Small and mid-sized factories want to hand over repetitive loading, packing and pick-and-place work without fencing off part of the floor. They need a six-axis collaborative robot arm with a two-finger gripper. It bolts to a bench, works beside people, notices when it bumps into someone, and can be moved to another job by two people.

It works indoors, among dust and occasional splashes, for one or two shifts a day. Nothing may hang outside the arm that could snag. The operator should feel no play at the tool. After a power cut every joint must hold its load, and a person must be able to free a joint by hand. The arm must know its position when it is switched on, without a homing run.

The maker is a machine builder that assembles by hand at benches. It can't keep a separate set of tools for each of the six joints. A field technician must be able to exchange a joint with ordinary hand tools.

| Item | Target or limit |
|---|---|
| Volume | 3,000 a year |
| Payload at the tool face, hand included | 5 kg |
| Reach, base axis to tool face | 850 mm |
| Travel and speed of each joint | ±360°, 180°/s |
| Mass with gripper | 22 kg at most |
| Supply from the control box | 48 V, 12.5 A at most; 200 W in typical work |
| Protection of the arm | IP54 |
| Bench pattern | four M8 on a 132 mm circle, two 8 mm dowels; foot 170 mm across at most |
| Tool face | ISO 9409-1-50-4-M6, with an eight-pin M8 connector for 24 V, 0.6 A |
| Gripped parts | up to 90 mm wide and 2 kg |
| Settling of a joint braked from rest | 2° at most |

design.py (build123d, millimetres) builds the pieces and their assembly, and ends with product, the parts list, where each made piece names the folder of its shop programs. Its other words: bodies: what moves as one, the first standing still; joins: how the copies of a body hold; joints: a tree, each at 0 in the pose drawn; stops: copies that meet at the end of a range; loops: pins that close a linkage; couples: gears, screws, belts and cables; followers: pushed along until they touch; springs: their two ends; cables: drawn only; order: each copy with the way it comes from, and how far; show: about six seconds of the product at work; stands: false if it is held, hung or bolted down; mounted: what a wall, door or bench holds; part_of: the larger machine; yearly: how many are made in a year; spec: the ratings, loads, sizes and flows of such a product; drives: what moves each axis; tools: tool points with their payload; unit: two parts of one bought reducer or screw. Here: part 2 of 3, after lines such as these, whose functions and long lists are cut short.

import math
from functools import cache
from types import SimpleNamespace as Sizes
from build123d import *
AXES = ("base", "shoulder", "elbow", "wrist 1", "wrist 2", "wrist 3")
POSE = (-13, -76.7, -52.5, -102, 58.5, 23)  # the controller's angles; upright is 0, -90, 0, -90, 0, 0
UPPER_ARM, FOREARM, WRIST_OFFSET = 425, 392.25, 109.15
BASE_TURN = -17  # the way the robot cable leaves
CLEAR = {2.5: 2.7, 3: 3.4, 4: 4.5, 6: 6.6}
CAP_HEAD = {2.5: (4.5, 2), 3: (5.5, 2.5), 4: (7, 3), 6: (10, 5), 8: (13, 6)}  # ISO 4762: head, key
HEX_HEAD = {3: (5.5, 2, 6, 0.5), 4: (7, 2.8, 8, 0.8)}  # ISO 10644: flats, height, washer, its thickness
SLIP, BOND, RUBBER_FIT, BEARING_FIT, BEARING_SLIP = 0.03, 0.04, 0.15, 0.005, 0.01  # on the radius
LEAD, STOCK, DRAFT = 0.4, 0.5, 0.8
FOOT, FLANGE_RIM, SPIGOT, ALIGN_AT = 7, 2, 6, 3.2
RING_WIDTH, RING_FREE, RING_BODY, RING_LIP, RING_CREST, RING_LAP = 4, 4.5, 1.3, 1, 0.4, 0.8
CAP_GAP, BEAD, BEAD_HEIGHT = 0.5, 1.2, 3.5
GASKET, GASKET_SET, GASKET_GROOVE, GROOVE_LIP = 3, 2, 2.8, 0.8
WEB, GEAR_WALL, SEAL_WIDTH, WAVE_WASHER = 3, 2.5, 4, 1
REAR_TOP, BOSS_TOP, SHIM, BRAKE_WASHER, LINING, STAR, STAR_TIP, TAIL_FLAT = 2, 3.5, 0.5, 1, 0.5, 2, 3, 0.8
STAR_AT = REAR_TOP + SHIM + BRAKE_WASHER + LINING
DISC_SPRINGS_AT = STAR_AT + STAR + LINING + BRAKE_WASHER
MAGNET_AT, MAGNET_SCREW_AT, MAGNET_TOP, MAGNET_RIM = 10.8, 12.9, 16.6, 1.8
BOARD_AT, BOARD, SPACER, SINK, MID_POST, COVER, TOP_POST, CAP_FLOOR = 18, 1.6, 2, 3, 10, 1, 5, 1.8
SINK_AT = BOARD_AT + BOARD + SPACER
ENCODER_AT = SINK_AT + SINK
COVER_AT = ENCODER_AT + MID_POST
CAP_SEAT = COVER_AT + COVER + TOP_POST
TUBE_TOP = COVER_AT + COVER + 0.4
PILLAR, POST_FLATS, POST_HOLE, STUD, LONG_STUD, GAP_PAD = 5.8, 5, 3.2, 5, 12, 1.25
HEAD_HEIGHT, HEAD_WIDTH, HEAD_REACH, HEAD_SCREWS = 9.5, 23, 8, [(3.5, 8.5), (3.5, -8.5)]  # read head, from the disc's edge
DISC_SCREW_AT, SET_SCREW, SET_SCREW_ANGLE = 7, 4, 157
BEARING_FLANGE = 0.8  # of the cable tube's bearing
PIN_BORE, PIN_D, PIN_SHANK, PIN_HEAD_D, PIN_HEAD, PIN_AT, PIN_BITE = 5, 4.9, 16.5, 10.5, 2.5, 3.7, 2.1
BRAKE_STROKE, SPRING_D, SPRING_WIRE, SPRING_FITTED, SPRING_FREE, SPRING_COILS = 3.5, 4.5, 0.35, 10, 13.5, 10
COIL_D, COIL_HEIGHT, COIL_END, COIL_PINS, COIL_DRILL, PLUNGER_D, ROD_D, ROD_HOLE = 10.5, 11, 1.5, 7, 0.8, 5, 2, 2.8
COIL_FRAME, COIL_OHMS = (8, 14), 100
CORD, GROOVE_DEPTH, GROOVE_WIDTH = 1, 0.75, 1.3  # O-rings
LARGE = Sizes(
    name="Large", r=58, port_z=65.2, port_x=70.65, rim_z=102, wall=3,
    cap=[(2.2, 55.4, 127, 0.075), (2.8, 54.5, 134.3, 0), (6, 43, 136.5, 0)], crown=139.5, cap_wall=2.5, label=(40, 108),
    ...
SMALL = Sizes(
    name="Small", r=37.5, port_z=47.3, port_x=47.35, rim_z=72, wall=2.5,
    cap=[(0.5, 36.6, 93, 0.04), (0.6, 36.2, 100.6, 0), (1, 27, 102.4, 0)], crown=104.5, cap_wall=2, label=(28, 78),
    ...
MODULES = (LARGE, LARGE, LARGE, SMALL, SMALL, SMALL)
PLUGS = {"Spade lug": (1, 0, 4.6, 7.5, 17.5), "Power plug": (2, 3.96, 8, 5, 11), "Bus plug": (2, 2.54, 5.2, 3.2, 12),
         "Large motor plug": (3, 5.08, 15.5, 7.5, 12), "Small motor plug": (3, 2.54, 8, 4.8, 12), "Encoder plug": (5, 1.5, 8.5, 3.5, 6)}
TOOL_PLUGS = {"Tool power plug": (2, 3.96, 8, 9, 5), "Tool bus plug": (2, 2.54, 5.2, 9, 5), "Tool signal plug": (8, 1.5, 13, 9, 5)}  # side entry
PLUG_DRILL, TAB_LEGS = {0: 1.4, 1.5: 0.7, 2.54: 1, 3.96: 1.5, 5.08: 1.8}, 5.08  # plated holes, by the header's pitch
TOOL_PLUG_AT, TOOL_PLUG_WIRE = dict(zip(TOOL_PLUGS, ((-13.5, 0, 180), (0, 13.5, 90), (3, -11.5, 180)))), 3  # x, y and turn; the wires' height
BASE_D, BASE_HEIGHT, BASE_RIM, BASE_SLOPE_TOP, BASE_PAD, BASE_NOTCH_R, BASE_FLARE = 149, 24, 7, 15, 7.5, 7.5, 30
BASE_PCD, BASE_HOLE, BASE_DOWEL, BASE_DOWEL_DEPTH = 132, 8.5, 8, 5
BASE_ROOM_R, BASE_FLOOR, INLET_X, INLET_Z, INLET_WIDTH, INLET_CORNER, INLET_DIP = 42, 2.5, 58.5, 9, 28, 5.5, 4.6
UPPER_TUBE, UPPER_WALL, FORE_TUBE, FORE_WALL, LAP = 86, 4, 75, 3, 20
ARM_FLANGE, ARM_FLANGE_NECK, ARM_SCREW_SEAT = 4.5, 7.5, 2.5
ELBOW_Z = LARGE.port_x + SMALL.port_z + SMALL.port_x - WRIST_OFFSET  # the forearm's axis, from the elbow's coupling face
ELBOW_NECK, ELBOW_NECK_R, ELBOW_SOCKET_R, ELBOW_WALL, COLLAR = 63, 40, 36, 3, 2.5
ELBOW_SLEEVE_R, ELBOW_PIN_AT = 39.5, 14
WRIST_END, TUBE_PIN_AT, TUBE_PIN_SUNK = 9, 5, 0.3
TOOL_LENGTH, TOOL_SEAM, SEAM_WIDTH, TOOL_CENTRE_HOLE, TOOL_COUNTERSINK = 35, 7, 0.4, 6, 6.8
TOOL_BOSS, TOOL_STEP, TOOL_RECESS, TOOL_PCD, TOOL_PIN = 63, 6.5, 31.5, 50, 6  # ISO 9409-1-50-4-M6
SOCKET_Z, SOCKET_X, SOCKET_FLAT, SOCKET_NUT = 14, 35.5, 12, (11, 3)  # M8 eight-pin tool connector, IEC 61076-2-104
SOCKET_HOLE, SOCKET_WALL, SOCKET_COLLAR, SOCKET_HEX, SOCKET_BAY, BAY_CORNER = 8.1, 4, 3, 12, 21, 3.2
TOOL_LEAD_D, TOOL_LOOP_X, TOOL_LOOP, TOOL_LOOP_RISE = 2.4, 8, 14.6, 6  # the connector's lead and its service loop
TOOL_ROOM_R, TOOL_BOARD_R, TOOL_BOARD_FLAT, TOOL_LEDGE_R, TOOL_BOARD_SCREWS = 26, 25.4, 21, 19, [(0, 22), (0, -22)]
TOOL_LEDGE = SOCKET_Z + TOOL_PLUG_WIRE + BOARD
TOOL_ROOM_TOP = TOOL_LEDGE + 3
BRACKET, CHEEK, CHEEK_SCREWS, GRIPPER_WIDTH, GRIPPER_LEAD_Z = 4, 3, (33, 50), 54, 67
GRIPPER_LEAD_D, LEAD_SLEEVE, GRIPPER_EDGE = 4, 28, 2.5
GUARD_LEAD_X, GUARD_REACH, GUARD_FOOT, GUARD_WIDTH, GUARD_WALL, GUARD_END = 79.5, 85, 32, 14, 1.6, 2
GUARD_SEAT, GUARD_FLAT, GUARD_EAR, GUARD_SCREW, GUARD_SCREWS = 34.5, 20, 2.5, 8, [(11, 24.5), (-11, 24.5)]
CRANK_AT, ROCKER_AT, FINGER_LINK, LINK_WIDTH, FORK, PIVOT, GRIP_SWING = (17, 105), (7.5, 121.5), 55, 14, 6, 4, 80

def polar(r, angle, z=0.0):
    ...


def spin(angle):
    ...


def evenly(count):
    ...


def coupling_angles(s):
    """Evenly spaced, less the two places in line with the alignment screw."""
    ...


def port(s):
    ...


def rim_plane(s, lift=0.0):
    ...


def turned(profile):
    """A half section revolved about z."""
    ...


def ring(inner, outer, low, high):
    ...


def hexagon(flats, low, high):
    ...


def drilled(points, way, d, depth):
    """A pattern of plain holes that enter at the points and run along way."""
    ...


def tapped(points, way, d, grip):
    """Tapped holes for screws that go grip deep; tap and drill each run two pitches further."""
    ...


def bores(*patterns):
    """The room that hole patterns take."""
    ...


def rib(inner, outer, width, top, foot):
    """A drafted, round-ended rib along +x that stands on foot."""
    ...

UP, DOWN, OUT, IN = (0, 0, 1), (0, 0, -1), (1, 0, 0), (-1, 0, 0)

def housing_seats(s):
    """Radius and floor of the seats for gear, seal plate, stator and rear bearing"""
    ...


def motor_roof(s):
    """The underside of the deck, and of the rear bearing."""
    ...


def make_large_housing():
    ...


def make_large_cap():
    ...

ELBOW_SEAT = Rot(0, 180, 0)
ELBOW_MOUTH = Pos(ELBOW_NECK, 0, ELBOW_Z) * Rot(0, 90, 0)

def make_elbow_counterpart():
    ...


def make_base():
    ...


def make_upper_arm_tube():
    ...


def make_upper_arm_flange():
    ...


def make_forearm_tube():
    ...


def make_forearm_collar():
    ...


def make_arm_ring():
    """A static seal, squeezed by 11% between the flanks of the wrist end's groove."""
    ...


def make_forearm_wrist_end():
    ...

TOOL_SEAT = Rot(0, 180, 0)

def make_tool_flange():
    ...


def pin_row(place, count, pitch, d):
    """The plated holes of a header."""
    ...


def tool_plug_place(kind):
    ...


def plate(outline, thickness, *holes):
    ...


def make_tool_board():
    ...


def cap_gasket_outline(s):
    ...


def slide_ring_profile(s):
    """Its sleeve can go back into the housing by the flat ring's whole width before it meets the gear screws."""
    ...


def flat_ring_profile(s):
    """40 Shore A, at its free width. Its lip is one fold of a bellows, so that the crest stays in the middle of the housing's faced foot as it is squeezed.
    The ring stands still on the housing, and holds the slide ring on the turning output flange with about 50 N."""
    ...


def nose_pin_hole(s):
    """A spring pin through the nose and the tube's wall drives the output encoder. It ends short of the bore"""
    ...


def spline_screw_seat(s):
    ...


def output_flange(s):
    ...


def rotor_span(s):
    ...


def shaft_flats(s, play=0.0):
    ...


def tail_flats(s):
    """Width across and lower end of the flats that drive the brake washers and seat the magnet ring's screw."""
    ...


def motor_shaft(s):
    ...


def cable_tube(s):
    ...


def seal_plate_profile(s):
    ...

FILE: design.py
def brake_star_outline(s):
    """Tapered arms, which spring when they meet the pin's head, and pass the solenoid's rod. Should a fault drop the pin at full speed,
    one arm takes the large star's own 0.46 J with 1,360 MPa at most, against a yield of 1,450"""
    tip, hub = s.brake[0] - PIN_HEAD_D / 2 + PIN_BITE, s.clutch_d / 2 + 0.2
    with BuildSketch() as arm:
        side = [(hub - 2, s.arm_width / 2), (tip, STAR_TIP / 2)]
        Polygon(*((x, -y) for x, y in side), *reversed(side), align=None)
        fillet(arm.vertices().group_by(Axis.X)[-1], 0.6)
    with BuildSketch() as sketch:
        Circle(hub)
        with Locations([spin(a) for a in evenly(s.star_arms)]):
            add(arm.sketch)
        fillet([v for v in sketch.vertices() if math.hypot(v.X, v.Y) < hub + 0.1 and abs(v.Y) > 0.01], s.arm_root)
        Circle(s.tail_d / 2 + 0.05, mode=Mode.SUBTRACT)
    return sketch.sketch


def brake_washer_outline(s):
    """Keyed to the shaft, one on each side of the star"""
    with BuildSketch() as hole:
        Circle(s.tail_d / 2 + 0.1)
        Rectangle(tail_flats(s)[0] + 0.2, 2 * s.tail_d, mode=Mode.INTERSECT)
    with BuildSketch() as sketch:
        Circle(s.clutch_d / 2)
        add(hole.sketch, mode=Mode.SUBTRACT)
    return sketch.sketch


def head_place(s):
    return spin(s.head_angle) * Pos(s.disc_r, 0, 0)


def plug_place(s, kind, angle):
    """On the board: the encoder's plug stands behind the read head, the others in a row along the edge."""
    return spin(angle) * Pos(s.disc_r + HEAD_REACH + 2.1 if kind == "Encoder plug" else s.plug_r, 0, BOARD)


def eared(r, ears):
    """A disc with a round ear at each (radius, angle, width)."""
    with BuildSketch() as sketch:
        Circle(r)
        for at, angle, width in ears:
            with Locations(spin(angle) * Pos(at - 8, 0)):
                SlotCenterToCenter(16, width)
        fillet([v for v in sketch.vertices() if abs(math.hypot(v.X, v.Y) - r) < 0.01 and abs(v.Y) > 0.01], 2)
    return sketch.sketch


def heat_sink_outline(s):
    with BuildSketch() as sketch:
        add(eared(s.plate_r, [(s.post_r, a, 8) for a in s.posts]))
        with Locations(head_place(s)):
            RectangleRounded(2 * HEAD_REACH, HEAD_WIDTH + 2, 3)
    return sketch.sketch


def heat_sink_holes(s):
    return dict(bearing=drilled([(0, 0, SINK)], DOWN, s.steady[2] + 2 * BEARING_SLIP, SINK + 1),
                posts=drilled([polar(s.post_r, a, SINK) for a in s.posts], DOWN, POST_HOLE, SINK + 1),
                head=tapped([(head_place(s) * Pos(x, y, SINK)).position for x, y in HEAD_SCREWS], DOWN, 2.5, SINK + 0.5))


def heat_sink(s):
    return plate(heat_sink_outline(s), SINK, *heat_sink_holes(s).values())


def encoder_cover_outline(s):
    with BuildSketch() as sketch:
        add(eared(s.plate_r, [(s.post_r, a, 7) for a in s.posts]))
        with Locations(head_place(s) * Pos(-3.5, 0)):
            RectangleRounded(20, HEAD_WIDTH + 1, 1.5, align=(Align.MIN, Align.CENTER), mode=Mode.SUBTRACT)
        Circle(s.tube[0] / 2 + 1, mode=Mode.SUBTRACT)
        with Locations([polar(s.post_r, a) for a in s.posts]):
            Circle(POST_HOLE / 2, mode=Mode.SUBTRACT)
    return sketch.sketch


def drive_board_outline(s):
    with BuildSketch() as sketch:
        add(eared(s.board_r, [(*s.brake, 10), *((s.post_r, a, 8.4) for a in s.posts if s.post_r + 4.2 > s.board_r)]))
        Circle(s.tube[0] / 2 + 1, mode=Mode.SUBTRACT)
        with Locations([polar(s.post_r, a) for a in s.posts]):
            Circle(POST_HOLE / 2, mode=Mode.SUBTRACT)
        with Locations(polar(*s.brake)):
            Circle(ROD_HOLE / 2, mode=Mode.SUBTRACT)
    return sketch.sketch


def drive_board_pins(s):
    rows = {"J9": pin_row(spin(s.brake[1]) * Pos(s.brake[0], 0, BOARD), 2, COIL_PINS, COIL_DRILL)}
    for ref, kind, angle in s.plugs:
        place, (count, pitch, *_) = plug_place(s, kind, angle), PLUGS[kind]
        rows[ref] = pin_row(place, count, pitch, PLUG_DRILL[pitch]) if pitch else pin_row(place * spin(90), 2, TAB_LEGS, PLUG_DRILL[pitch])
    return rows


def make_large_cap_gasket():
    return plate(cap_gasket_outline(LARGE), GASKET)


def make_small_cap_gasket():
    return plate(cap_gasket_outline(SMALL), GASKET)


def make_large_slide_ring():
    return turned(slide_ring_profile(LARGE))


def make_small_slide_ring():
    return turned(slide_ring_profile(SMALL))


def make_large_flat_ring():
    return turned(flat_ring_profile(LARGE))


def make_small_flat_ring():
    return turned(flat_ring_profile(SMALL))


def make_large_output_flange():
    return output_flange(LARGE)


def make_small_output_flange():
    return output_flange(SMALL)


def make_large_motor_shaft():
    return motor_shaft(LARGE)


def make_small_motor_shaft():
    return motor_shaft(SMALL)


def make_large_cable_tube():
    return cable_tube(LARGE)


def make_small_cable_tube():
    return cable_tube(SMALL)


def make_large_seal_plate():
    return turned(seal_plate_profile(LARGE))


def make_small_seal_plate():
    return turned(seal_plate_profile(SMALL))


def make_large_brake_star():
    return plate(brake_star_outline(LARGE), STAR)


def make_small_brake_star():
    return plate(brake_star_outline(SMALL), STAR)


def make_large_brake_washer():
    return plate(brake_washer_outline(LARGE), BRAKE_WASHER)


def make_small_brake_washer():
    return plate(brake_washer_outline(SMALL), BRAKE_WASHER)


def make_large_heat_sink():
    return heat_sink(LARGE)


def make_small_heat_sink():
    return heat_sink(SMALL)


def make_large_encoder_cover():
    return plate(encoder_cover_outline(LARGE), COVER)


def make_small_encoder_cover():
    return plate(encoder_cover_outline(SMALL), COVER)


def make_large_drive_board():
    return plate(drive_board_outline(LARGE), BOARD, *drive_board_pins(LARGE).values())


def make_small_drive_board():
    return plate(drive_board_outline(SMALL), BOARD, *drive_board_pins(SMALL).values())


def brake_pin_profile(d=PIN_D):
    """z = 0 is the underside of the head. The housing alone guides the pin; the solenoid's rod only pushes on it."""
    r, head = d / 2, PIN_HEAD_D / 2
    return [(0, -PIN_SHANK), (r, -PIN_SHANK, 0.3), (r, 0), (head, 0, 0.3), (head, PIN_HEAD, 0.3), (0, PIN_HEAD)]


def make_brake_pin():
    return turned(brake_pin_profile())


def make_brake_spring():
    return ring(SPRING_D / 2 - SPRING_WIRE, SPRING_D / 2, 0, SPRING_FITTED)


# ================================================================ bought parts of a joint
def race(s, gap):
    """The crossed rollers' track."""
    middle, half = (s.race_z + s.hat_z) / 2, s.screw / 2 + 0.5
    return [(s.race_r + gap, middle - half), (s.race_r + half + gap, middle), (s.race_r + gap, middle + half)]


def bolted(count, profile, r, d, low, depth):
    with BuildPart() as part:
        add(turned(profile))
        add(bores(drilled([polar(r, a, low) for a in evenly(count)], UP, d, depth)), mode=Mode.SUBTRACT)
    return part.part


def circular_spline(s):
    r, teeth = s.spline_r - 0.01, s.pitch_r + 0.05
    return bolted(s.spline_bolts, [(teeth, s.gear_z), (r, s.gear_z, LEAD), (r, s.spline_top), (teeth, s.spline_top)], s.spline_bolt_r, CLEAR[s.screw], s.gear_z, s.spline_top)


def roller_inner_ring(s):
    bore, top = s.pitch_r + 1, s.hat_z - 1
    return bolted(s.spline_bolts, [(bore, s.spline_top), (s.race_r, s.spline_top), *race(s, 0), (s.race_r, top), (bore, top)], s.spline_bolt_r, s.screw, s.spline_top, 2.5 * s.screw)


def roller_outer_ring(s):
    r, bore = s.gear_r - 0.02, s.race_r + 0.03
    return bolted(s.gear_bolts, [(r, s.hat_z), (r, s.race_z, LEAD), (bore, s.race_z), *race(s, 0.03), (bore, s.hat_z)], s.gear_bolt_r, CLEAR[s.screw], s.race_z, s.hat_z)


def hat_ring_bore(s):
    return 2 * s.race_r + 3


def flexspline(s):
    r, flange, low = s.gear_r - 0.02, s.race_r + 1, s.gear_z + 0.5
    inner, floor = hat_ring_bore(s) / 2, s.gear_top - GROOVE_DEPTH
    groove = [(inner + GROOVE_WIDTH, s.gear_top), (inner + GROOVE_WIDTH, floor), (inner, floor), (inner, s.gear_top)]
    profile = [(s.pitch_r - 0.5, low), (s.pitch_r, low), (s.pitch_r, s.hat_z - 0.5), (flange - 2, s.hat_z - 0.5), (flange - 2, s.hat_z), (r, s.hat_z), (r, s.gear_top, LEAD),
               *groove, (flange, s.gear_top), (flange, s.hat_z + 0.5), (flange - 3, s.hat_z + 0.5), (flange - 3, s.hat_z), (s.pitch_r - 0.5, s.hat_z)]
    return bolted(s.gear_bolts, profile, s.gear_bolt_r, CLEAR[s.screw], s.hat_z, s.gear_top)


def wave_generator(s):
    low, hub, r = s.front_z + s.front[3], s.cam_d / 2, s.pitch_r - 0.55
    with BuildPart() as bore:
        add(ring(0, hub, low, s.cam_top))
        add(shaft_flats(s), mode=Mode.SUBTRACT)
    with BuildPart() as part:
        add(turned([(0, low), (bearing_split(s.front) - 0.1, low), (hub + 1, low + 1), (r, low + 1), (r, s.spline_top + 0.5), (hub + 3, s.spline_top + 0.5), (hub + 3, s.cam_top), (0, s.cam_top)]))
        add(bore.part, mode=Mode.SUBTRACT)
    return part.part


def stator(s):
    r, coil, low, high = s.stator_r - 0.02, s.stator_r - 2.2, s.stator_z + s.end_turn, s.stator_top - s.end_turn
    return turned([(s.gap_r, low), (s.gap_r + 1, low), (s.gap_r + 1, s.stator_z, -1.2), (coil, s.stator_z, -1.2), (coil, low), (r, low), (r, high, 0.3), (coil, high),
                   (coil, s.stator_top, -1.2), (s.gap_r + 1, s.stator_top, -1.2), (s.gap_r + 1, high), (s.gap_r, high)])


def rotor(s):
    (low, high), bore, r = rotor_span(s), s.rotor_d / 2, s.gap_r - 0.5
    return turned([(bore, low, LEAD), (r, low), (r, high), (bore, high)])


def bearing_split(size):
    return size[1] / 2 + 0.16 * (size[2] - size[1])


def bearing_inner(size):
    return turned([(size[1] / 2, 0, 0.3), (bearing_split(size), 0), (bearing_split(size), size[3]), (size[1] / 2, size[3], 0.3)])


def bearing_outer(size, flange=0.0):
    """The outer ring with its two seals, which stand back from its faces."""
    _, bore, outside, width = size
    inner, land, r = bearing_split(size) + 0.2, outside / 2 - 0.16 * (outside - bore), outside / 2
    top = [(r, width - flange), (r + flange, width - flange), (r + flange, width)] if flange else [(r, width, 0.3)]
    return turned([(inner, 0.3), (land, 0.3), (land, 0), (r, 0, 0.3), *top, (land, width), (land, width - 0.3), (inner, width - 0.3)])


def wave_washer(s):
    """Three waves, whose crests press on the flange and on the front bearing's outer ring."""
    strip, r = s.wave.strip, s.front[2] / 2 - 0.2
    middle, swing = s.front_z - (WAVE_WASHER + strip) / 2, (WAVE_WASHER - strip) / 2 + 0.1
    rims = [Edge.make_spline([polar(rim, a, middle + swing * math.cos(math.radians(3 * a))) for a in range(0, 360, 30)],
                             periodic=True, parameters=list(range(13))) for rim in (r - s.wave.width, r)]
    with BuildPart() as part:
        add(Solid.extrude(Face.make_surface_from_curves(*rims), (0, 0, strip)))
    return part.part


def snap_ring(s):
    r = s.snap_ring.groove / 2
    with BuildSketch() as sketch:
        Circle(r)
        Circle(r - s.snap_ring.width, mode=Mode.SUBTRACT)
        Rectangle(2 * r, 5, align=(Align.MIN, Align.CENTER), mode=Mode.SUBTRACT)
    return plate(sketch.sketch, s.snap_ring.thick)


def shim(s):
    return ring(s.tail_d / 2 + 0.05, s.shim_d / 2, 0, SHIM)


def lining(s):
    return ring(s.tail_d / 2 + 0.15, s.clutch_d / 2, 0, LINING)


def disc_spring(s):
    """Pressed to its fitted height; z = 0 is the rim on which it meets its twin."""
    bore, r, strip, height = s.tail_d / 2 + 0.15, s.clutch_d / 2, s.disc_spring.strip, s.disc_spring.pair / 2 + 0.1
    return turned([(r, 0), (r, strip), (bore, height), (bore, height - strip)])


def circlip(s):
    r = s.circlip[0] / 2
    with BuildSketch() as sketch:
        with Locations((-0.5, 0)):
            Circle(r + 2.2)
        with Locations((r + 2, 2.4), (r + 2, -2.4)):
            Circle(1.9)
            Circle(0.9, mode=Mode.SUBTRACT)
        Circle(r, mode=Mode.SUBTRACT)
        Rectangle(2 * r, 1.4, align=(Align.MIN, Align.CENTER), mode=Mode.SUBTRACT)
    return plate(sketch.sketch, s.circlip[1])


def lip_seal(s):
    shaft, bore, top = s.seal[0] / 2, s.seal[1] / 2 + RUBBER_FIT, housing_seats(s)[1][1] - 1
    low = top - SEAL_WIDTH
    return turned([(bore, low), (bore, top, LEAD), (shaft + 0.6, top), (shaft - 0.1, low + 1), (shaft + 0.5, low + 0.3), (shaft + 1.4, top - 1), (bore - 0.9, top - 1), (bore - 0.9, low)])


def o_ring(bore, cord=CORD):
    with BuildPart() as part:
        Torus((bore + cord) / 2, cord / 2)
    return part.part


def set_screwed(profile, z, r):
    """A hub with a radial M3 thread on +x."""
    with BuildPart() as part:
        add(turned(profile))
        add(bores(drilled([(0, 0, z)], OUT, 3, r)), mode=Mode.SUBTRACT)
    return part.part


def magnet_ring(s):
    """Slid along the shaft to set 0.4 of air under its sensor."""
    bore, hub, r, rim = s.tail_d / 2, s.tail_d / 2 + SET_SCREW, s.magnet_d / 2, MAGNET_TOP - MAGNET_RIM
    return set_screwed([(bore, MAGNET_AT, 0.3), (hub, MAGNET_AT), (hub, rim), (r, rim), (r, MAGNET_TOP), (bore, MAGNET_TOP)], MAGNET_SCREW_AT, hub + 1)


def code_disc(s):
    bore, hub = s.tube[0] / 2, s.tube[0] / 2 + SET_SCREW
    return set_screwed([(bore, 1.3, 0.3), (hub, 1.3), (hub, 4), (s.disc_r, 4), (s.disc_r, 4.6), (hub, 4.6), (hub, 9.3), (bore, 9.3)], DISC_SCREW_AT, hub + 1)


def cable_bush(s):
    """Lines an end of the cable tube; z = 0 is under its collar."""
    r = s.tube[1] / 2
    return turned([(r - 0.5, -6), (r + RUBBER_FIT, -6, 0.3), (r + RUBBER_FIT, 0), (r + 1.4, 0), (r + 1.4, 0.8), (r - 0.5, 0.8, -0.6)])


def bridge_angle(s):
    """The six power transistors stand in a row behind the motor's plug."""
    return next(angle for ref, _, angle in s.plugs if ref == "J5")


def thermal_pad(s):
    with BuildPart() as part:
        with Locations((s.pad[0], 0, 0)):
            Box(s.pad[1], s.pad[2], GAP_PAD, align=(Align.CENTER, Align.CENTER, Align.MAX))
    return part.part


def make_read_head():
    with BuildPart() as part:
        with BuildSketch() as plan:
            with Locations((-3, 0)):
                Rectangle(HEAD_REACH + 3, HEAD_WIDTH, align=(Align.MIN, Align.CENTER))
            chamfer(plan.vertices(), 2)
        extrude(amount=HEAD_HEIGHT)
        with BuildSketch(Plane.XY.offset(3.4)):
            with Locations((0.6, 0)):
                Rectangle(4, HEAD_WIDTH, align=(Align.MAX, Align.CENTER))
        extrude(amount=1.8, mode=Mode.SUBTRACT)
        add(bores(drilled(HEAD_SCREWS, UP, CLEAR[2.5], HEAD_HEIGHT)), mode=Mode.SUBTRACT)
    return part.part


def make_solenoid_coil():
    """A bobbin in a steel frame, whose two end plates guide the rod and stop the plunger."""
    low = BOARD_AT - COIL_HEIGHT
    with BuildPart() as part:
        with BuildSketch(Plane.XY.offset(low)):
            Rectangle(*COIL_FRAME)
            Circle(ROD_D / 2 + 0.05, mode=Mode.SUBTRACT)
        extrude(amount=COIL_HEIGHT)
        add(ring(0, COIL_D / 2, low + COIL_END, BOARD_AT - COIL_END))
        add(ring(0, PLUNGER_D / 2 + 0.05, low + COIL_END, BOARD_AT - COIL_END), mode=Mode.SUBTRACT)
    return part.part


def make_solenoid_plunger():
    """One end of its rod lies on the pin's head; the other stands beside the cover plate, where a finger can free the brake."""
    rod, r, tip, top = ROD_D / 2, PLUNGER_D / 2, PIN_AT + PIN_HEAD, COVER_AT + 2
    low, high = BOARD_AT - COIL_HEIGHT + COIL_END + BRAKE_STROKE, BOARD_AT - COIL_END
    return turned([(0, tip), (rod, tip, 0.3), (rod, low), (r, low), (r, high), (rod, high), (rod, top, 0.3), (0, top)])


def plug(poles, pitch, width, depth, height):
    with BuildPart() as part:
        with BuildSketch():
            Rectangle(depth, width)
        extrude(amount=2.5)
        with BuildSketch():
            Rectangle(depth - 0.8, width - 0.4)
        extrude(amount=height)
        with BuildSketch():
            Rectangle(depth / 2, width / 3, align=(Align.MIN, Align.CENTER))
        extrude(amount=0.7 * height)
    return part.part


# ================================================================ fasteners and connectors
def shank(d, length):
    return [(0, -length), (d / 2, -length, 0.12 * d), (d / 2, 0)]


def socketed(profile, key, top, depth):
    with BuildPart() as part:
        add(turned(profile))
        add(hexagon(key, top - depth, top), mode=Mode.SUBTRACT)
    return part.part


def cap_screw(d, length):
    head, key = CAP_HEAD[d]
    return socketed([*shank(d, length), (head / 2, 0), (head / 2, d, 0.1 * d), (0, d)], key, d, 0.55 * d)


def torx_screw(length):
    """ISO 14579, M3 with a T10 socket."""
    r = CAP_HEAD[3][0] / 2
    with BuildPart() as part:
        add(turned([*shank(3, length), (r, 0), (r, 3, -0.5), (0, 3)]))
        with BuildSketch(Plane.XY.offset(3)):
            Circle(1.4)
            with PolarLocations(1.55, 6, 30):
                Circle(0.55, mode=Mode.SUBTRACT)
        extrude(amount=-1.3, mode=Mode.SUBTRACT)
    return part.part


def make_small_gear_screw():
    """ISO 7380: the low head leaves the slide ring its way back."""
    return socketed([*shank(SMALL.screw, SMALL.gear_bolt), (2.85, 0), (2.85, 0.25), (2.2, 1.65, -1.4), (0, 1.65)], 2, 1.65, 1.1)


def make_set_screw():
    return socketed([*shank(3, SET_SCREW), (0, 0)], 1.5, 0, 1.2)


def coupling_screw(s):
    flats, height, washer, under = HEX_HEAD[s.screw]
    with BuildPart() as part:
        add(turned([*shank(s.screw, s.bolt - under), (washer / 2, 0), (washer / 2, under), (0, under)]))
        add(hexagon(flats, under, under + height))
    return part.part


def post_thread(length):
    return min(length - 1.2, 6.5)


def hex_post(length, stud):
    with BuildPart() as part:
        add(hexagon(POST_FLATS, 0, length))
        add(turned([*shank(3, stud), (0, 0)]))
        add(ring(0, 1.5, length - post_thread(length), length), mode=Mode.SUBTRACT)
    return part.part


def dowel(d, length):
    return turned([(0, 0), (d / 2, 0, 0.1 * d), (d / 2, length, 0.1 * d), (0, length)])


def make_base_connector():
    with BuildPart() as part:
        add(turned([*shank(12, 10), (6, 10, 2), (0, 10)]))
        add(hexagon(14, 0, 3))
    return part.part


def make_tool_connector():
    """Seven pins round an eighth, in a threaded shell. Its hexagon collar and O-ring lie against the inside of the flange's wall."""
    with BuildPart() as part:
        add(spin(30) * hexagon(SOCKET_HEX, -SOCKET_WALL - SOCKET_COLLAR, -SOCKET_WALL))
        add(turned([(0, -SOCKET_WALL), (4, -SOCKET_WALL), (4, 8, 0.3), (3.1, 8), (3.1, 4.5), (0, 4.5)]))
        add(ring(4, 4 + GROOVE_WIDTH, -SOCKET_WALL - GROOVE_DEPTH, -SOCKET_WALL), mode=Mode.SUBTRACT)
        with BuildSketch(Plane.XY.offset(4.5)):
            Circle(0.3)
            with PolarLocations(2, 7):
                Circle(0.3)
        extrude(amount=3)
    return part.part


def make_tool_connector_nut():
    d, height = SOCKET_NUT
    with BuildPart() as part:
        add(turned([(4, 0), (d / 2, 0), (d / 2, height, 0.3), (4, height)]))
        with BuildSketch(Plane.XY.offset(height)):
            Rectangle(1.2, d + 1)
        extrude(amount=-0.8, mode=Mode.SUBTRACT)
    return part.part


def make_blanking_plug():
    """Its bead catches behind the floor of the tool flange; its head is dished."""
    r, back = TOOL_CENTRE_HOLE / 2 + RUBBER_FIT, TOOL_ROOM_TOP + TOOL_STEP - TOOL_LENGTH
    return turned([(0, back - 1.2), (r - 0.6, back - 1.2), (r + 0.4, back), (r, back), (r, 0), (5.5, 0), (5.5, 1.5, -1), (3.4, 1.5), (2.8, 0.8), (0, 0.8)])


def make_lead_sleeve():
    """The tapered strain relief in which the gripper's lead ends."""
    return turned([(0, 0), (3.8, 0), (3.8, 3), (GRIPPER_LEAD_D / 2 + 0.3, LEAD_SLEEVE), (0, LEAD_SLEEVE)])


def make_gripper_plug():
    return turned([(0, 8), (4, 8), (4, 3.5), (5, 3.5), (5, 11, 0.5), (4.2, 11), (4.2, 17), (2.8, 22), (0, 22)])


# ================================================================ gripper
def make_lead_guard():
    """A drafted hood over the gripper's plug and lead, open toward the hand. Its two ears sit on a flat of the tool flange."""
    outward, lead_z = Plane((0, 0, 0), x_dir=UP, z_dir=OUT), TOOL_LENGTH + GRIPPER_LEAD_Z
    with BuildPart() as part:
        add(outward * rib(SOCKET_Z, lead_z, GUARD_WIDTH, GUARD_REACH, GUARD_FOOT))
        fillet(part.edges().group_by(Axis.X)[-1], GRIPPER_EDGE)
        with BuildSketch(Plane.YZ.offset(GUARD_SEAT)):
            with Locations((0, GUARD_SCREWS[0][1])):
                SlotCenterToCenter(2 * GUARD_SCREWS[0][0], 7)
        extrude(amount=GUARD_EAR)
        add(outward * rib(SOCKET_Z, lead_z, GUARD_WIDTH - 2 * GUARD_WALL, GUARD_REACH - GUARD_END, GUARD_FOOT - 1), mode=Mode.SUBTRACT)
        add(ring(0, SMALL.r + 0.3, 0, GUARD_FLAT + 0.3), mode=Mode.SUBTRACT)
        Box(GUARD_SEAT, 2 * SMALL.r, TOOL_LENGTH - TOOL_STEP + 0.5, align=(Align.MIN, Align.CENTER, Align.MIN), mode=Mode.SUBTRACT)
        add(bores(drilled([(GUARD_SEAT, y, z) for y, z in GUARD_SCREWS], OUT, CLEAR[3], GUARD_EAR + 0.5)), mode=Mode.SUBTRACT)
    return part.part


def make_gripper_bracket():
    half = GRIPPER_WIDTH / 2
    with BuildPart() as part:
        add(turned([(0, -3), (TOOL_RECESS / 2 - SLIP, -3, LEAD), (TOOL_RECESS / 2 - SLIP, 0), (TOOL_BOSS / 2, 0), (TOOL_BOSS / 2, BRACKET, 0.5), (0, BRACKET)]))
        with BuildSketch(Plane.YZ.offset(half), Plane.YZ.offset(-half - CHEEK)):
            Rectangle(18, CHEEK_SCREWS[0], align=(Align.CENTER, Align.MIN))
            with Locations((0, sum(CHEEK_SCREWS) / 2)):
                Circle(16)
        extrude(amount=CHEEK)
        add(bores(drilled([polar(TOOL_PCD / 2, a) for a in evenly(4)], UP, CLEAR[6], BRACKET), drilled([polar(TOOL_PCD / 2, 0)], UP, TOOL_PIN + 0.05, BRACKET),
                  drilled([(-half - CHEEK, 0, z) for z in CHEEK_SCREWS], OUT, CLEAR[4], 2 * (half + CHEEK))), mode=Mode.SUBTRACT)
    return part.part


def make_gripper_body():
    half = GRIPPER_WIDTH / 2
    with BuildPart() as part:
        with BuildSketch(Plane.XZ) as face:
            side = [(half, 12), (half, 88), (33, 98), (33, 113), (17, 130)]
            Polygon(*side, *((-x, z) for x, z in reversed(side)), align=None)
            fillet(face.vertices().filter_by_position(Axis.Y, 50, 140), 12)
            fillet(face.vertices().filter_by_position(Axis.Y, 0, 20), 4)
        extrude(amount=30, both=True)
        with BuildSketch(Plane.YZ) as edge:
            side = [(24, 12), (24, 64), (17, 69), (17, 112), (12, 131)]
            Polygon(*side, *((-y, z) for y, z in reversed(side)), align=None)
            fillet(edge.vertices().filter_by_position(Axis.Y, 0, 120), 6)
        extrude(amount=40, both=True, mode=Mode.INTERSECT)
        fillet([e for f in part.faces() if abs(f.normal_at().Y) < 0.01 for e in f.edges() if abs(e.center().Y) > 1], GRIPPER_EDGE)
        with BuildSketch(Plane.XZ):
            with Locations((0, CRANK_AT[1] - 12)):
                Rectangle(80, 50, align=(Align.CENTER, Align.MIN))
            with Locations((0, CRANK_AT[1])):
                Rectangle(44, 36)
            with Locations([(side * x, z) for x, z in (CRANK_AT, ROCKER_AT) for side in (1, -1)]):
                Circle(PIVOT / 2, mode=Mode.SUBTRACT)
        extrude(amount=LINK_WIDTH / 2 + 0.1, both=True, mode=Mode.SUBTRACT)
        add(bores(*(drilled([(side * half, 0, z) for z in CHEEK_SCREWS], (-side, 0, 0), 4, 9) for side in (1, -1))), mode=Mode.SUBTRACT)
    return part.part


def finger_link(crank):
    """A forked link of a finger's parallelogram. The crank has a guard and a gear sector; the rocker is forked to pass it."""
    with BuildPart() as part:
        with BuildSketch(Plane.XZ):
            with Locations((0, FINGER_LINK / 2)):
                SlotCenterToCenter(FINGER_LINK, 8.8, rotation=90)
            if crank:
                Polygon((0, 4), (4.4, 4), (10, 20), (10, FINGER_LINK - 4), (4.4, FINGER_LINK), (0, FINGER_LINK), align=None)
        extrude(amount=LINK_WIDTH / 2, both=True)
        with BuildSketch(Plane.XZ):
            with Locations([(0, FINGER_LINK)] + [(0, 0)] * (not crank)):
                Rectangle(24, 16 if crank else 44)
        extrude(amount=FORK / 2 + 0.1, both=True, mode=Mode.SUBTRACT)
        if crank:
            with BuildSketch(Plane.XZ):
                Circle(CRANK_AT[0] - 0.3)
                with Locations((3, 3)):
                    Rectangle(30, 30, align=Align.MAX, mode=Mode.INTERSECT)
            extrude(amount=FORK / 2, both=True)
        with BuildSketch(Plane.XZ):
            with Locations((0, 0), (0, FINGER_LINK)):
                Circle(PIVOT / 2 + SLIP)
        extrude(amount=LINK_WIDTH, both=True, mode=Mode.SUBTRACT)
    return part.part


def make_finger():
    """Its origin is the rocker's outer pivot."""
    knuckle = Vector(CRANK_AT) - Vector(ROCKER_AT)
    with BuildPart() as part:
        with BuildSketch(Plane.XZ):
            SlotCenterPoint(knuckle / 2, knuckle, 8.4)
            with Locations((-1, 0)):
                Rectangle(6, 8, align=(Align.CENTER, Align.MIN))
        extrude(amount=FORK / 2, both=True)
        with BuildSketch(Plane.XZ):
            Polygon((-4.5, 5.5), (4.4, 5.5), (0.5, 10.5), (0.5, 37), (-4.5, 37), align=None)
            with Locations((0, 0), knuckle):
                Circle(PIVOT / 2)
        extrude(amount=LINK_WIDTH / 2, both=True)
    return part.part


def make_finger_pad():
    with BuildPart() as part:
        with Locations((0.3 - ROCKER_AT[0], 0, 10.5)):
            Box(10, 20, 29, align=(Align.MIN, Align.CENTER, Align.MIN))
        fillet(part.edges().group_by(Axis.Z)[-1].filter_by(Axis.X), 3)
        with Locations((-4.5, 0, 10.5)):
            Box(5, LINK_WIDTH, 26.5, align=(Align.MIN, Align.CENTER, Align.MIN), mode=Mode.SUBTRACT)
    return part.part


# ================================================================ the chain of frames
BASE = spin(BASE_TURN)
BASE_SEAT = BASE * Pos(0, 0, BASE_HEIGHT)
J1 = BASE_SEAT * spin(180 + POSE[0])
J2 = J1 * port(LARGE) * spin(270 + POSE[1])
J3 = J2 * Pos(UPPER_ARM, 0, 0) * spin(180)
ELBOW = J3 * spin(POSE[2]) * ELBOW_SEAT
J4 = ELBOW * Pos(FOREARM, 0, ELBOW_Z - SMALL.port_z) * spin(180)
J5 = J4 * spin(90 - POSE[3]) * port(SMALL).inverse()
J6 = J5 * spin(180 - POSE[4]) * port(SMALL).inverse()
TOOL = J6 * spin(-POSE[5]) * TOOL_SEAT
HAND = TOOL * Pos(0, 0, TOOL_LENGTH)
FRAMES = (J1, J2, J3, J4, J5, J6)
OUTPUTS = (BASE_SEAT, J1 * port(LARGE), ELBOW * ELBOW_SEAT, J5 * port(SMALL), J6 * port(SMALL), TOOL * TOOL_SEAT)
LINKS = ("pedestal", "shoulder link", "upper arm", "forearm", "wrist link 1", "wrist link 2", "tool")
HOUSED_IN = [LINKS[k] for k in (1, 2, 2, 3, 4, 5)]
OUTPUT_ON = [LINKS[k] for k in (0, 1, 3, 4, 5, 6)]

# ================================================================ copies, joins and the order of assembly
PLACES, BODIES, JOINS = {}, {link: [] for link in LINKS}, []


def fit(piece, body, *places):
    """Enters copies of a piece on a body, and gives their names."""
    first = len(PLACES.setdefault(piece, []))
    PLACES[piece] += places
    names = [f"{piece}-{first + k + 1}" for k in range(len(places))]
    BODIES.setdefault(body, []).extend(names)
    return names


def join(names, other, how):
    JOINS.extend([name, other[0], how] for name in names)


def spot(frame, *point):
    return [round(v, 4) for v in (frame * Pos(*point)).position]


def way(frame, direction=UP):
    return [round(v, 7) for v in (frame * Pos(direction)).position - frame.position]


def put(names, frame=None, direction=UP, travel=60, **more):
    return {"put": names, **({"from": way(frame, direction), "travel": travel} if frame else {}), **more}


def group(name, steps, frame, direction, travel, **more):
    return [{"group": name, "steps": steps}, put(["@" + name], frame, direction, travel, **more)]

def joint_module(k):
    """Places the pieces of one joint, and gives their names and the steps that build it."""
    s, axis, frame, out = MODULES[k], AXES[k], FRAMES[k], OUTPUTS[k]
    fixed, moving, motor, brake, clutch = HOUSED_IN[k], OUTPUT_ON[k], axis + " rotor", axis + " brake", axis + " clutch"
    deck = frame * Pos(0, 0, s.deck)
    pin_at, radial = deck * spin(s.brake[1]) * Pos(s.brake[0], 0), spin(SET_SCREW_ANGLE)

    def sized(piece, body, *places):
        return fit(f"{s.name} {piece}", body, *places)

    def on_posts(piece, z):
        return fit(piece, fixed, *(deck * spin(a) * Pos(s.post_r, 0, z) * spin(30) for a in s.posts))

    def below(names, travel=110):
        return put(names, frame, DOWN, travel)

    def above(names, travel=60):
        return put(names, frame, UP, travel)

    m = Sizes(housing=sized("housing", fixed, frame), stator=sized("stator", fixed, frame), shaft=sized("motor shaft", motor, frame), rotor=sized("rotor", motor, frame))
    rear_at, front_at = frame * Pos(0, 0, motor_roof(s)), frame * Pos(0, 0, s.front_z)
    rear = sized("rear bearing inner", motor, rear_at) + sized("rear bearing outer", fixed, rear_at)
    front = sized("front bearing inner", motor, front_at) + sized("front bearing outer", moving, front_at)
    keeper = sized("snap ring", fixed, rear_at * Pos(0, 0, -s.snap_ring.thick))
    seal_plate, seal = sized("seal plate", fixed, frame), sized("lip seal", fixed, frame)
    m.cam, m.flexspline = sized("wave generator", motor, frame), sized("flexspline", fixed, frame)
    m.spline = sized("circular spline", moving, out)
    gear = m.cam + m.flexspline + m.spline + sized("crossed roller outer", fixed, frame) + sized("crossed roller inner", moving, out)
    m.flange, tube = sized("output flange", moving, out), sized("cable tube", moving, out)
    m.star = sized("brake star", clutch, deck * spin(s.brake[1]) * Pos(0, 0, STAR_AT))
    m.linings = sized("friction lining", clutch, *(deck * Pos(0, 0, z) for z in (STAR_AT - LINING, STAR_AT + STAR)))
    m.washers = sized("brake washer", motor, *(deck * radial * Pos(0, 0, z) for z in (REAR_TOP + SHIM, DISC_SPRINGS_AT - BRAKE_WASHER)))
    rims = deck * Pos(0, 0, DISC_SPRINGS_AT + s.disc_spring.pair / 2)
    discs, clip = sized("disc spring", motor, rims * Rot(180, 0, 0), rims), sized("circlip", motor, rims * radial * Pos(0, 0, s.disc_spring.pair / 2))
    m.pin, m.plunger, m.coil = fit("Brake pin", brake + " pin", pin_at * Pos(0, 0, PIN_AT)), fit("Solenoid plunger", brake, pin_at), fit("Solenoid coil", fixed, pin_at)
    m.spring = fit("Brake spring", fixed, pin_at * Pos(0, 0, PIN_AT - PIN_SHANK - SPRING_FITTED))
    board = sized("drive board", fixed, deck * Pos(0, 0, BOARD_AT))
    plugs = [fit(kind, fixed, deck * Pos(0, 0, BOARD_AT) * plug_place(s, kind, a))[0] for _, kind, a in s.plugs]
    sink, pad = sized("heat sink", fixed, deck * Pos(0, 0, SINK_AT)), sized("thermal pad", fixed, deck * spin(bridge_angle(s)) * Pos(0, 0, SINK_AT))
    encoder = deck * Pos(0, 0, ENCODER_AT)
    steady_at = encoder * Pos(0, 0, BEARING_FLANGE - s.steady[3])
    steady = sized("tube bearing inner", moving, steady_at) + sized("tube bearing outer", fixed, steady_at)
    liners = sized("cable bush", moving, out * Pos(0, 0, -SPIGOT - s.nose) * Rot(180, 0, 0), out * Pos(0, 0, s.deck + TUBE_TOP))
    nose_pin = fit("Cable tube pin", moving, out * Pos(nose_pin_hole(s).points[0]) * Pos(-TUBE_PIN_SUNK, 0) * Rot(0, -90, 0))
    in_groove = frame * rim_plane(s, (CAP_GAP + GASKET_SET) / 2).location
    cover, gasket = sized("cap", fixed, frame), sized("cap gasket", fixed, in_groove * Pos(0, 0, -(CAP_GAP + GASKET) / 2))
    # The star is a slip clutch: two disc springs in series press its linings (friction 0.35, fitted dry) between two keyed washers.
    # It slips at 2.3 N m (large) or 0.4 N m (small), which is tried on every joint; the loaded arm drives 0.8 and 0.1 N m back.
    # A stop so stays under the gears' momentary peaks of 284 and 54 N m. The springs also clamp the rear bearing on the shaft.
    for names, other, how in ((m.stator + seal_plate + rear[1:], m.housing, "glue"), (m.rotor, m.shaft, "glue"), (tube + nose_pin, m.flange, "press"), (pad + steady[1:], sink, "glue"),
                              (m.linings, m.star, "glue"), ([rear[0], front[0], *m.cam], m.shaft, "press"), (seal, seal_plate, "press"), (liners + steady[:1], tube, "press"),
                              (keeper, m.housing, "snap"), (clip, m.shaft, "snap"), (plugs + m.coil, board, "solder"), (gasket, cover, "press")):
        join(names, other, how)
    m.steps = [
        put(m.housing), below(rear), below(keeper), below(m.stator),
        # Outer rings slide into their seats. A sleeve from the cap side backs the rear bearing's inner ring while the shaft is pressed in.
        *group(axis + " rotor", [put(m.shaft), above(m.rotor, 70)], frame, DOWN, 110),
        *group(axis + " seal", [put(seal_plate), below(seal, 15)], frame, DOWN, 60),
        # The gear is pressed on by its wave generator's hub, while an anvil from the cap side backs the shaft's tail.
        below(sized("hat O ring", fixed, frame * Pos(0, 0, s.gear_top - GROOVE_DEPTH / 2)), 60), below(gear, 60),
        below(sized("gear screw", fixed, *(frame * Pos(polar(s.gear_bolt_r, a, s.race_z)) * Rot(180, 0, 0) for a in evenly(s.gear_bolts))), 60),
        # The sealed front bearing and the O-ring round it keep the gear's grease out of the hollow shaft.
        below(front, 30),
        # Both rings wait pushed back on the housing, which leaves 4 mm for the spanner, until the coupling is tight
        *group(axis + " rings", [put(sized("slide ring", fixed, frame)), above(sized("flat ring", fixed, frame * Pos(0, 0, FOOT - RING_WIDTH)), 15)], frame, DOWN, 20),
        *group(axis + " output", [put(m.flange), above(tube, 30), put(nose_pin, out, OUT, s.r), above(sized("wave washer", moving, out), 130),
                                  above(sized("bearing O ring", moving, out * Pos(0, 0, s.front_z + s.front[3] / 2)), 130),
                                  above(sized("flange O ring", moving, out * Pos(0, 0, s.gear_z - GROOVE_DEPTH / 2)), 130)], frame, DOWN, 135),
        below(sized("spline screw", moving, *(out * Pos(polar(s.spline_bolt_r, a, spline_screw_seat(s))) * Rot(180, 0, 0) for a in evenly(s.spline_bolts))), 40),
        above(sized("shim", motor, deck * Pos(0, 0, REAR_TOP))), above(m.washers[:1]),
        *group(axis + " star", [put(m.star), below(m.linings[:1], 10), above(m.linings[1:], 10)], frame, UP, 60),
        above(m.washers[1:]), above(discs[:1]), above(discs[1:]), above(clip), above(sized("magnet ring", motor, deck * radial)),
        put(fit("Set screw", motor, deck * radial * Pos(tail_flats(s)[0] / 2 + SET_SCREW, 0, MAGNET_SCREW_AT) * Rot(0, 90, 0)), frame * radial, OUT, 60),
        above(m.spring), above(m.pin),
        *group(axis + " board", [put(board), above(plugs, 20), below(m.coil + m.plunger, 30)], frame, UP, 60),
        above(on_posts("Spacer", BOARD_AT + BOARD)),
        # The heat sink finds its place by the cable tube, and only then do the posts clamp it.
        *group(axis + " heat sink", [put(sink), above(steady, 10), below(pad, 10)], frame, UP, 40),
        above(sized("code disc", moving, encoder * radial) + sized("read head", fixed, encoder * head_place(s))),
        above(fit("Encoder screw", fixed, *(encoder * head_place(s) * Pos(x, y, HEAD_HEIGHT) for x, y in HEAD_SCREWS))),
        put(fit("Set screw", moving, encoder * radial * Pos(s.tube[0] / 2 - BEARING_SLIP + SET_SCREW, 0, DISC_SCREW_AT) * Rot(0, 90, 0)), frame * radial, OUT, 60),
        above(on_posts("Cover post", ENCODER_AT)), above(sized("encoder cover", fixed, deck * Pos(0, 0, COVER_AT))), above(on_posts("Cap post", COVER_AT + COVER)),
        below(liners[:1], 15), above(liners[1:], 15)]
    m.closing = [*group(axis + " cap", [put(cover), below(gasket, 60)], frame, UP, 70), above(on_posts("Cap screw", CAP_SEAT + CAP_FLOOR), 20)]
    return m


def alignment_screw(s, seat, body):
    return put(fit("Alignment screw", body, seat * Pos(0.4 - s.r, 0, -ALIGN_AT) * Rot(0, -90, 0)), seat, IN, 8)


def coupling_screws(s, seat, body):
    """Preset 1 mm high, and tightened by an open spanner after the twist (M4 2.4 N m, M3 1 N m); here they go home at once"""
    return put(fit(f"{s.name} coupling screw", body, *(seat * spin(a) * Pos(s.bolt_r, 0, FLANGE_RIM) * spin(30) for a in coupling_angles(s))), seat, UP, 25)


def tube_pin(body, frame, r, z, into):
    pin = fit("Tube pin", body, frame * Pos(r - TUBE_PIN_SUNK, 0, z) * Rot(0, -90, 0))
    join(pin, into, "press")
    return put(pin, frame, OUT, 25)


def twisted_on(name, steps, s, seat, side):
    """A keyhole coupling is pushed together and twisted home. side is 1 if the flange comes to the seat, -1 if the seat comes to the flange."""
    return group(name, steps, seat, (0, 0, side), 25, turn={"at": spot(seat), "axis": way(seat), "angle": -side * s.twist})


# Thread locker goes on every screw and post of a joint.
JOINT = [joint_module(k) for k in range(6)]
ORDER = [put(fit("Base", LINKS[0], BASE)), put(fit("Base connector", LINKS[0], BASE * Pos(INLET_X, 0, INLET_Z) * Rot(0, 90, 0) * spin(30)), BASE, OUT, 30)]
BASE_BOLTS = fit("Base bolt", LINKS[0], *(BASE * Pos(polar(BASE_PCD / 2, a, BASE_PAD)) for a in evenly(4)))
ORDER.append(put(BASE_BOLTS, BASE))
for k in (0, 1):
    ORDER += [coupling_screws(LARGE, OUTPUTS[k], OUTPUT_ON[k]), *twisted_on(AXES[k] + " joint", JOINT[k].steps, LARGE, OUTPUTS[k], 1),
              alignment_screw(LARGE, OUTPUTS[k], OUTPUT_ON[k])]

# Upper arm and elbow joint
ARM_SEATS = (J2 * port(LARGE), J3 * port(LARGE))
arm_tube, arm_flanges = fit("Upper arm tube", LINKS[2], ARM_SEATS[0] * Pos(0, 0, ARM_FLANGE_NECK)), fit("Upper arm flange", LINKS[2], *ARM_SEATS)
join(arm_flanges, arm_tube, "glue")
arm_steps = [put(arm_tube)]
for name, seat in zip(arm_flanges, ARM_SEATS):
    arm_steps += [put([name], seat, DOWN, 30), tube_pin(LINKS[2], seat, UPPER_TUBE / 2, ARM_FLANGE_NECK + TUBE_PIN_AT, [name])]
for seat, arriving in zip(ARM_SEATS, (group("upper arm", arm_steps, ARM_SEATS[0], UP, 25), group("elbow joint", JOINT[2].steps, ARM_SEATS[1], DOWN, 25))):
    arm_screws = [put(fit("Arm screw", LINKS[2], seat * Pos(polar(LARGE.bolt_r, a, ARM_SCREW_SEAT))), path=[way(seat, (0, 0, 100)), way(seat, polar(120, a))])
                  for a in coupling_angles(LARGE)]
    ORDER += [*arriving, *arm_screws, alignment_screw(LARGE, seat, LINKS[2])]

# Forearm and wrist joints
WRIST_SEAT, MOUTH = J4 * port(SMALL), ELBOW * ELBOW_MOUTH
counterpart, collar = fit("Elbow counterpart", LINKS[3], ELBOW), fit("Forearm collar", LINKS[3], MOUTH)
fore_tube, wrist_end = fit("Forearm tube", LINKS[3], WRIST_SEAT * Pos(0, 0, WRIST_END)), fit("Forearm wrist end", LINKS[3], WRIST_SEAT)
join(counterpart + fore_tube, collar, "glue")
join(wrist_end, fore_tube, "glue")
fore_steps = [put(counterpart), put(collar, MOUTH), tube_pin(LINKS[3], MOUTH, ELBOW_SLEEVE_R, -ELBOW_PIN_AT, collar),
              put(fore_tube, MOUTH), tube_pin(LINKS[3], MOUTH, FORE_TUBE / 2, COLLAR + TUBE_PIN_AT, collar),
              put(wrist_end, MOUTH), tube_pin(LINKS[3], WRIST_SEAT, FORE_TUBE / 2, WRIST_END + TUBE_PIN_AT, wrist_end), coupling_screws(LARGE, OUTPUTS[2], LINKS[3])]
ORDER += [*twisted_on("forearm", fore_steps, LARGE, OUTPUTS[2], -1), alignment_screw(LARGE, OUTPUTS[2], LINKS[3])]
for k, seat in ((3, WRIST_SEAT), (4, OUTPUTS[3]), (5, OUTPUTS[4])):
    ORDER += [*twisted_on(AXES[k] + " joint", [*JOINT[k].steps, coupling_screws(SMALL, seat, HOUSED_IN[k])], SMALL, seat, -1), alignment_screw(SMALL, seat, HOUSED_IN[k])]
# The arm's ring is endless: it waits stretched on the tube, and is rolled into its groove once the screws are tight
ORDER.append(put(fit("Arm ring", LINKS[3], WRIST_SEAT * Pos(0, 0, FLANGE_RIM + (RING_WIDTH - RING_FREE) / 2)), in_place="opened"))

# Tool flange
TOOL_BOARD, SOCKET = TOOL * Pos(0, 0, TOOL_LEDGE) * Rot(180, 0, 0), TOOL * Pos(SOCKET_X, 0, SOCKET_Z) * Rot(0, 90, 0)
tool_flange, tool_board = fit("Tool flange", "tool", TOOL), fit("Tool board", "tool", TOOL_BOARD)
tool_plugs = [fit(kind, "tool", TOOL_BOARD * tool_plug_place(kind))[0] for kind in TOOL_PLUGS]
join(tool_plugs, tool_board, "solder")
blanking_plug = fit("Blanking plug", "tool", HAND * Pos(0, 0, -TOOL_STEP))
join(blanking_plug, tool_flange, "snap")
# The connector comes with its lead and plug. It is pushed out from inside and never turns: its nut does.
connector_steps = [put(fit("Tool connector", "tool", SOCKET)), put(fit("Tool connector O ring", "tool", SOCKET * Pos(0, 0, -SOCKET_WALL - GROOVE_DEPTH / 2)), SOCKET, UP, 20)]
tool_steps = [put(tool_flange), put(blanking_plug, HAND), {"group": "tool connector", "steps": connector_steps},
              put(["@tool connector"], path=[way(TOOL, (-22, 0, 0)), way(TOOL, (0, 0, -30))]), put(fit("Tool connector nut", "tool", SOCKET), SOCKET, UP, 20),
              *group("tool board", [put(tool_board), put(tool_plugs, TOOL_BOARD)], TOOL, DOWN, 30),
              put(fit("Tool board screw", "tool", *(TOOL_BOARD * Pos(x, y, BOARD) for x, y in TOOL_BOARD_SCREWS)), TOOL, DOWN),
              coupling_screws(SMALL, OUTPUTS[5], "tool")]
ORDER += [*twisted_on("tool flange", tool_steps, SMALL, OUTPUTS[5], -1), alignment_screw(SMALL, OUTPUTS[5], "tool"), *(step for m in JOINT for step in m.closing)]

# Gripper
SIDES = {"left": HAND, "right": HAND * spin(180)}
gripper = fit("Gripper body", "tool", HAND) + fit("Lead sleeve", "tool", HAND * Pos(GRIPPER_WIDTH / 2, 0, GRIPPER_LEAD_Z) * Rot(0, 90, 0))
for side, frame in SIDES.items():
    tip = frame * Pos(ROCKER_AT[0], 0, ROCKER_AT[1] + FINGER_LINK)
    gripper += fit("Finger crank", side + " crank", frame * Pos(CRANK_AT[0], 0, CRANK_AT[1])) + fit("Finger rocker", side + " rocker", frame * Pos(ROCKER_AT[0], 0, ROCKER_AT[1]))
    gripper += fit("Finger", side + " finger", tip) + fit("Finger pad", side + " finger", tip)
tool_dowel = fit("Tool dowel", "tool", HAND * Pos(TOOL_PCD / 2, 0, 0.2 - TOOL_STEP))
join(tool_dowel, tool_flange, "press")
ORDER += [put(tool_dowel, HAND), put(fit("Gripper bracket", "tool", HAND), HAND),
          put(fit("Bracket screw", "tool", *(HAND * Pos(polar(TOOL_PCD / 2, a, BRACKET)) for a in evenly(4))), HAND, UP, 70), put(gripper, HAND),
          *(put(fit("Cheek screw", "tool", *(frame * Pos(GRIPPER_WIDTH / 2 + CHEEK, 0, z) * Rot(0, 90, 0) for z in CHEEK_SCREWS)), frame, OUT, 20) for frame in SIDES.values()),
          put(fit("Gripper plug", "tool", SOCKET), SOCKET), put(fit("Lead guard", "tool", TOOL), TOOL, OUT),
          put(fit("Guard screw", "tool", *(TOOL * Pos(GUARD_SEAT + GUARD_EAR, y, z) * Rot(0, 90, 0) for y, z in GUARD_SCREWS)), TOOL, OUT, 20)]


# ================================================================ wiring
BUS_D, BEND = 1, 3.6  # bends are 3.6 diameters in radius
CORES = ("red", "black", "white", "black")  # 48 V, ground, bus A, bus B
PHASES = ("green", "yellow", "blue")


def leg(body, frame, corners, d):
    """A wire's way along straight runs with round bends, as [body, point, direction]."""
    corners = [Vector(c) for c in corners]
    runs = [(b - a).normalized() for a, b in zip(corners, corners[1:])]
    points = [(corners[0], runs[0])]
    for corner, before, after in zip(corners[1:], runs, runs[1:]):
        reach = BEND * d * math.tan(math.radians(before.get_angle(after)) / 2)
        points += [(corner - before * reach, before), (corner + after * reach, after)]
    return [[body, spot(frame, p), way(frame, along)] for p, along in [*points, (corners[-1], runs[-1])]]


def backward(points):
    return [[body, p, [-v for v in along]] for body, p, along in reversed(points)]


def lane(s, core, z=0.0):
    """Where each of the four cores lies in a cable tube."""
    return polar(s.tube[1] / 5, (90, 270, 0, 180)[core], z)


def poles(s, *refs):
    """Where wires enter the plugs of a drive board."""
    points = []
    for kind, angle in (next(p[1:] for p in s.plugs if p[0] == ref) for ref in refs):
        count, pitch, _, _, height = PLUGS[kind]
        points += [(plug_place(s, kind, angle) * Pos(0, (n - (count - 1) / 2) * pitch, s.deck + BOARD_AT + height)).position for n in range(count)]
    return points


def at_height(point, z):
    return Vector(point.X, point.Y, z)


def centre_leg(k, core, d):
    """From a board over the cover plate and down the cable tube, in which the wire twists."""
    s = MODULES[k]
    pole, z = poles(s, *(("J1", "J7", "J3") if s is LARGE else ("J1", "J3")))[core], s.deck + s.loop
    over = leg(HOUSED_IN[k], FRAMES[k], [pole, at_height(pole, z), lane(s, core, z), lane(s, core, z - 12)], d)
    return over + leg(OUTPUT_ON[k], OUTPUTS[k], [lane(s, core), lane(s, core, 2 - SPIGOT)], d)


def port_leg(k, core, d):
    """From a board down past its edge and out of the side port."""
    s = MODULES[k]
    pole = poles(s, *(("J2", "J8", "J4") if s is LARGE else ("J2", "J4")))[core]
    z, mouth = pole.Z + BEND * d + 0.1, (port(s) * Pos(lane(s, core, 1 - SPIGOT))).position
    return leg(HOUSED_IN[k], FRAMES[k], [pole, at_height(pole, z), polar(s.riser_r, s.risers[core], z), (s.riser_r, mouth.Y, mouth.Z), mouth], d)


def tool_pole(n, pole):
    kind, (count, pitch, _, depth, _) = list(TOOL_PLUGS.items())[n]
    return (tool_plug_place(kind) * Pos(0.4 - depth / 2, (pole - (count - 1) / 2) * pitch, TOOL_PLUG_WIRE)).position


def tool_lead():
    """From the connector to its plug in one full loop, so that it is plugged with the board outside the flange."""
    kind = "Tool signal plug"
    end = (tool_plug_place(kind) * Pos(0.4 - TOOL_PLUGS[kind][3] / 2, 0, TOOL_PLUG_WIRE)).position
    near, far = TOOL_LOOP_X, TOOL_LOOP_X + TOOL_LOOP
    return leg("tool", TOOL_BOARD, [(SOCKET_X - SOCKET_WALL - SOCKET_COLLAR, 0, end.Z), (near, 0, end.Z), (near, TOOL_LOOP, end.Z + TOOL_LOOP_RISE / 2),
                                    (far, TOOL_LOOP, end.Z + TOOL_LOOP_RISE), (far, end.Y, end.Z), end], 3 * TOOL_LEAD_D / BEND)


def wire(d, colour, points):
    return {"d": d, "finish": colour + " plastic", "through": points}


def wiring():
    cables = []
    for core, colour in enumerate(CORES):
        thick, thin = (LARGE.power_d, SMALL.power_d) if core < 2 else (BUS_D, BUS_D)
        tier = (0, 0, 1, -1)[core]
        below, entry = lane(LARGE, core, INLET_DIP + 0.7 * tier), INLET_Z + 2 * tier
        inlet = leg(LINKS[0], BASE, [(INLET_X - 10, below.Y, entry), (BASE_ROOM_R - 2, below.Y, entry), (BASE_ROOM_R / 2, below.Y, below.Z), below,
                                     at_height(below, BASE_HEIGHT + 1 - SPIGOT)], thick)
        bend = (ELBOW_SEAT * Pos(lane(LARGE, core))).position
        level = ELBOW_Z - lane(SMALL, core).X
        elbow = leg(LINKS[3], ELBOW, [at_height(bend, 15), at_height(bend, level), (ELBOW_NECK + LAP, bend.Y, level)], 8)
        pole, above = tool_pole(core // 2, core % 2), (TOOL_BOARD.inverse() * OUTPUTS[5] * Pos(lane(SMALL, core, -SPIGOT))).position
        tool = leg("tool", TOOL_BOARD, [above, at_height(above, pole.Z), pole], thin)
        cables += [wire(thick, colour, inlet + backward(centre_leg(0, core, thick))),
                   wire(thick, colour, port_leg(0, core, thick) + backward(centre_leg(1, core, thick))),
                   wire(thick, colour, port_leg(1, core, thick) + backward(port_leg(2, core, thick))),
                   wire(thin, colour, centre_leg(2, core, thin) + elbow + backward(port_leg(3, core, thin))),
                   *(wire(thin, colour, centre_leg(k, core, thin) + backward(port_leg(k + 1, core, thin))) for k in (3, 4)),
                   wire(thin, colour, centre_leg(5, core, thin) + tool)]
    for s, frame, body in zip(MODULES, FRAMES, HOUSED_IN):
        for n, (pole, colour) in enumerate(zip(poles(s, "J5"), PHASES)):
            start, riser = ((spin(s.lead_angle) * Pos(r, (n - 1) * 1.15 * s.phase_d)).position for r in (s.lead_r, s.riser_r))
            low, high = s.deck + 2, pole.Z + BEND * s.phase_d + 0.5
            corners = [at_height(start, s.stator_top), at_height(start, low), at_height(riser, low), at_height(riser, high), at_height(pole, high), pole]
            cables.append(wire(s.phase_d, colour, leg(body, frame, corners, s.phase_d)))
        pole = poles(s, "J6")[2]
        head = (head_place(s) * Pos(2.5, 0, s.deck + ENCODER_AT + HEAD_HEIGHT)).position
        cables.append(wire(0.9, "grey", leg(body, frame, [head, at_height(head, head.Z + 4), at_height(pole, head.Z + 4), pole], 0.9)))
    cables.append(wire(TOOL_LEAD_D, "grey", tool_lead()))
    start, end = Vector(SOCKET_X + 22, 0, SOCKET_Z), Vector(GRIPPER_WIDTH / 2 + LEAD_SLEEVE, 0, TOOL_LENGTH + GRIPPER_LEAD_Z)
    cables.append(wire(GRIPPER_LEAD_D, "black", leg("tool", TOOL, [start, (GUARD_LEAD_X, 0, start.Z), (GUARD_LEAD_X, 0, end.Z), end], 6)))
    cables.append(wire(7, "light grey", leg(LINKS[0], BASE, [(INLET_X + 10, 0, INLET_Z), (80, 0, INLET_Z), (110, 0, 3.5), (200, 0, 3.5)], 12)))
    return cables


def copies(piece, shape):
    return [place * shape for place in PLACES[piece]]


if __name__ == "__main__":
    assembly = Compound(children=[
        *copies("Base", make_base()),  # Base
        *copies("Upper arm tube", make_upper_arm_tube()),  # Upper arm tube
        *copies("Upper arm flange", make_upper_arm_flange()),  # Upper arm flange
        *copies("Elbow counterpart", make_elbow_counterpart()),  # Elbow counterpart
        *copies("Forearm collar", make_forearm_collar()),  # Forearm collar
        *copies("Forearm tube", make_forearm_tube()),  # Forearm tube
        *copies("Forearm wrist end", make_forearm_wrist_end()),  # Forearm wrist end
        *copies("Arm ring", make_arm_ring()),  # Arm ring
        *copies("Tool flange", make_tool_flange()),  # Tool flange
        *copies("Tool board", make_tool_board()),  # Tool board
        *copies("Large housing", make_large_housing()),  # Large housing
        *copies("Large cap", make_large_cap()),  # Large cap
        *copies("Large cap gasket", make_large_cap_gasket()),  # Large cap gasket
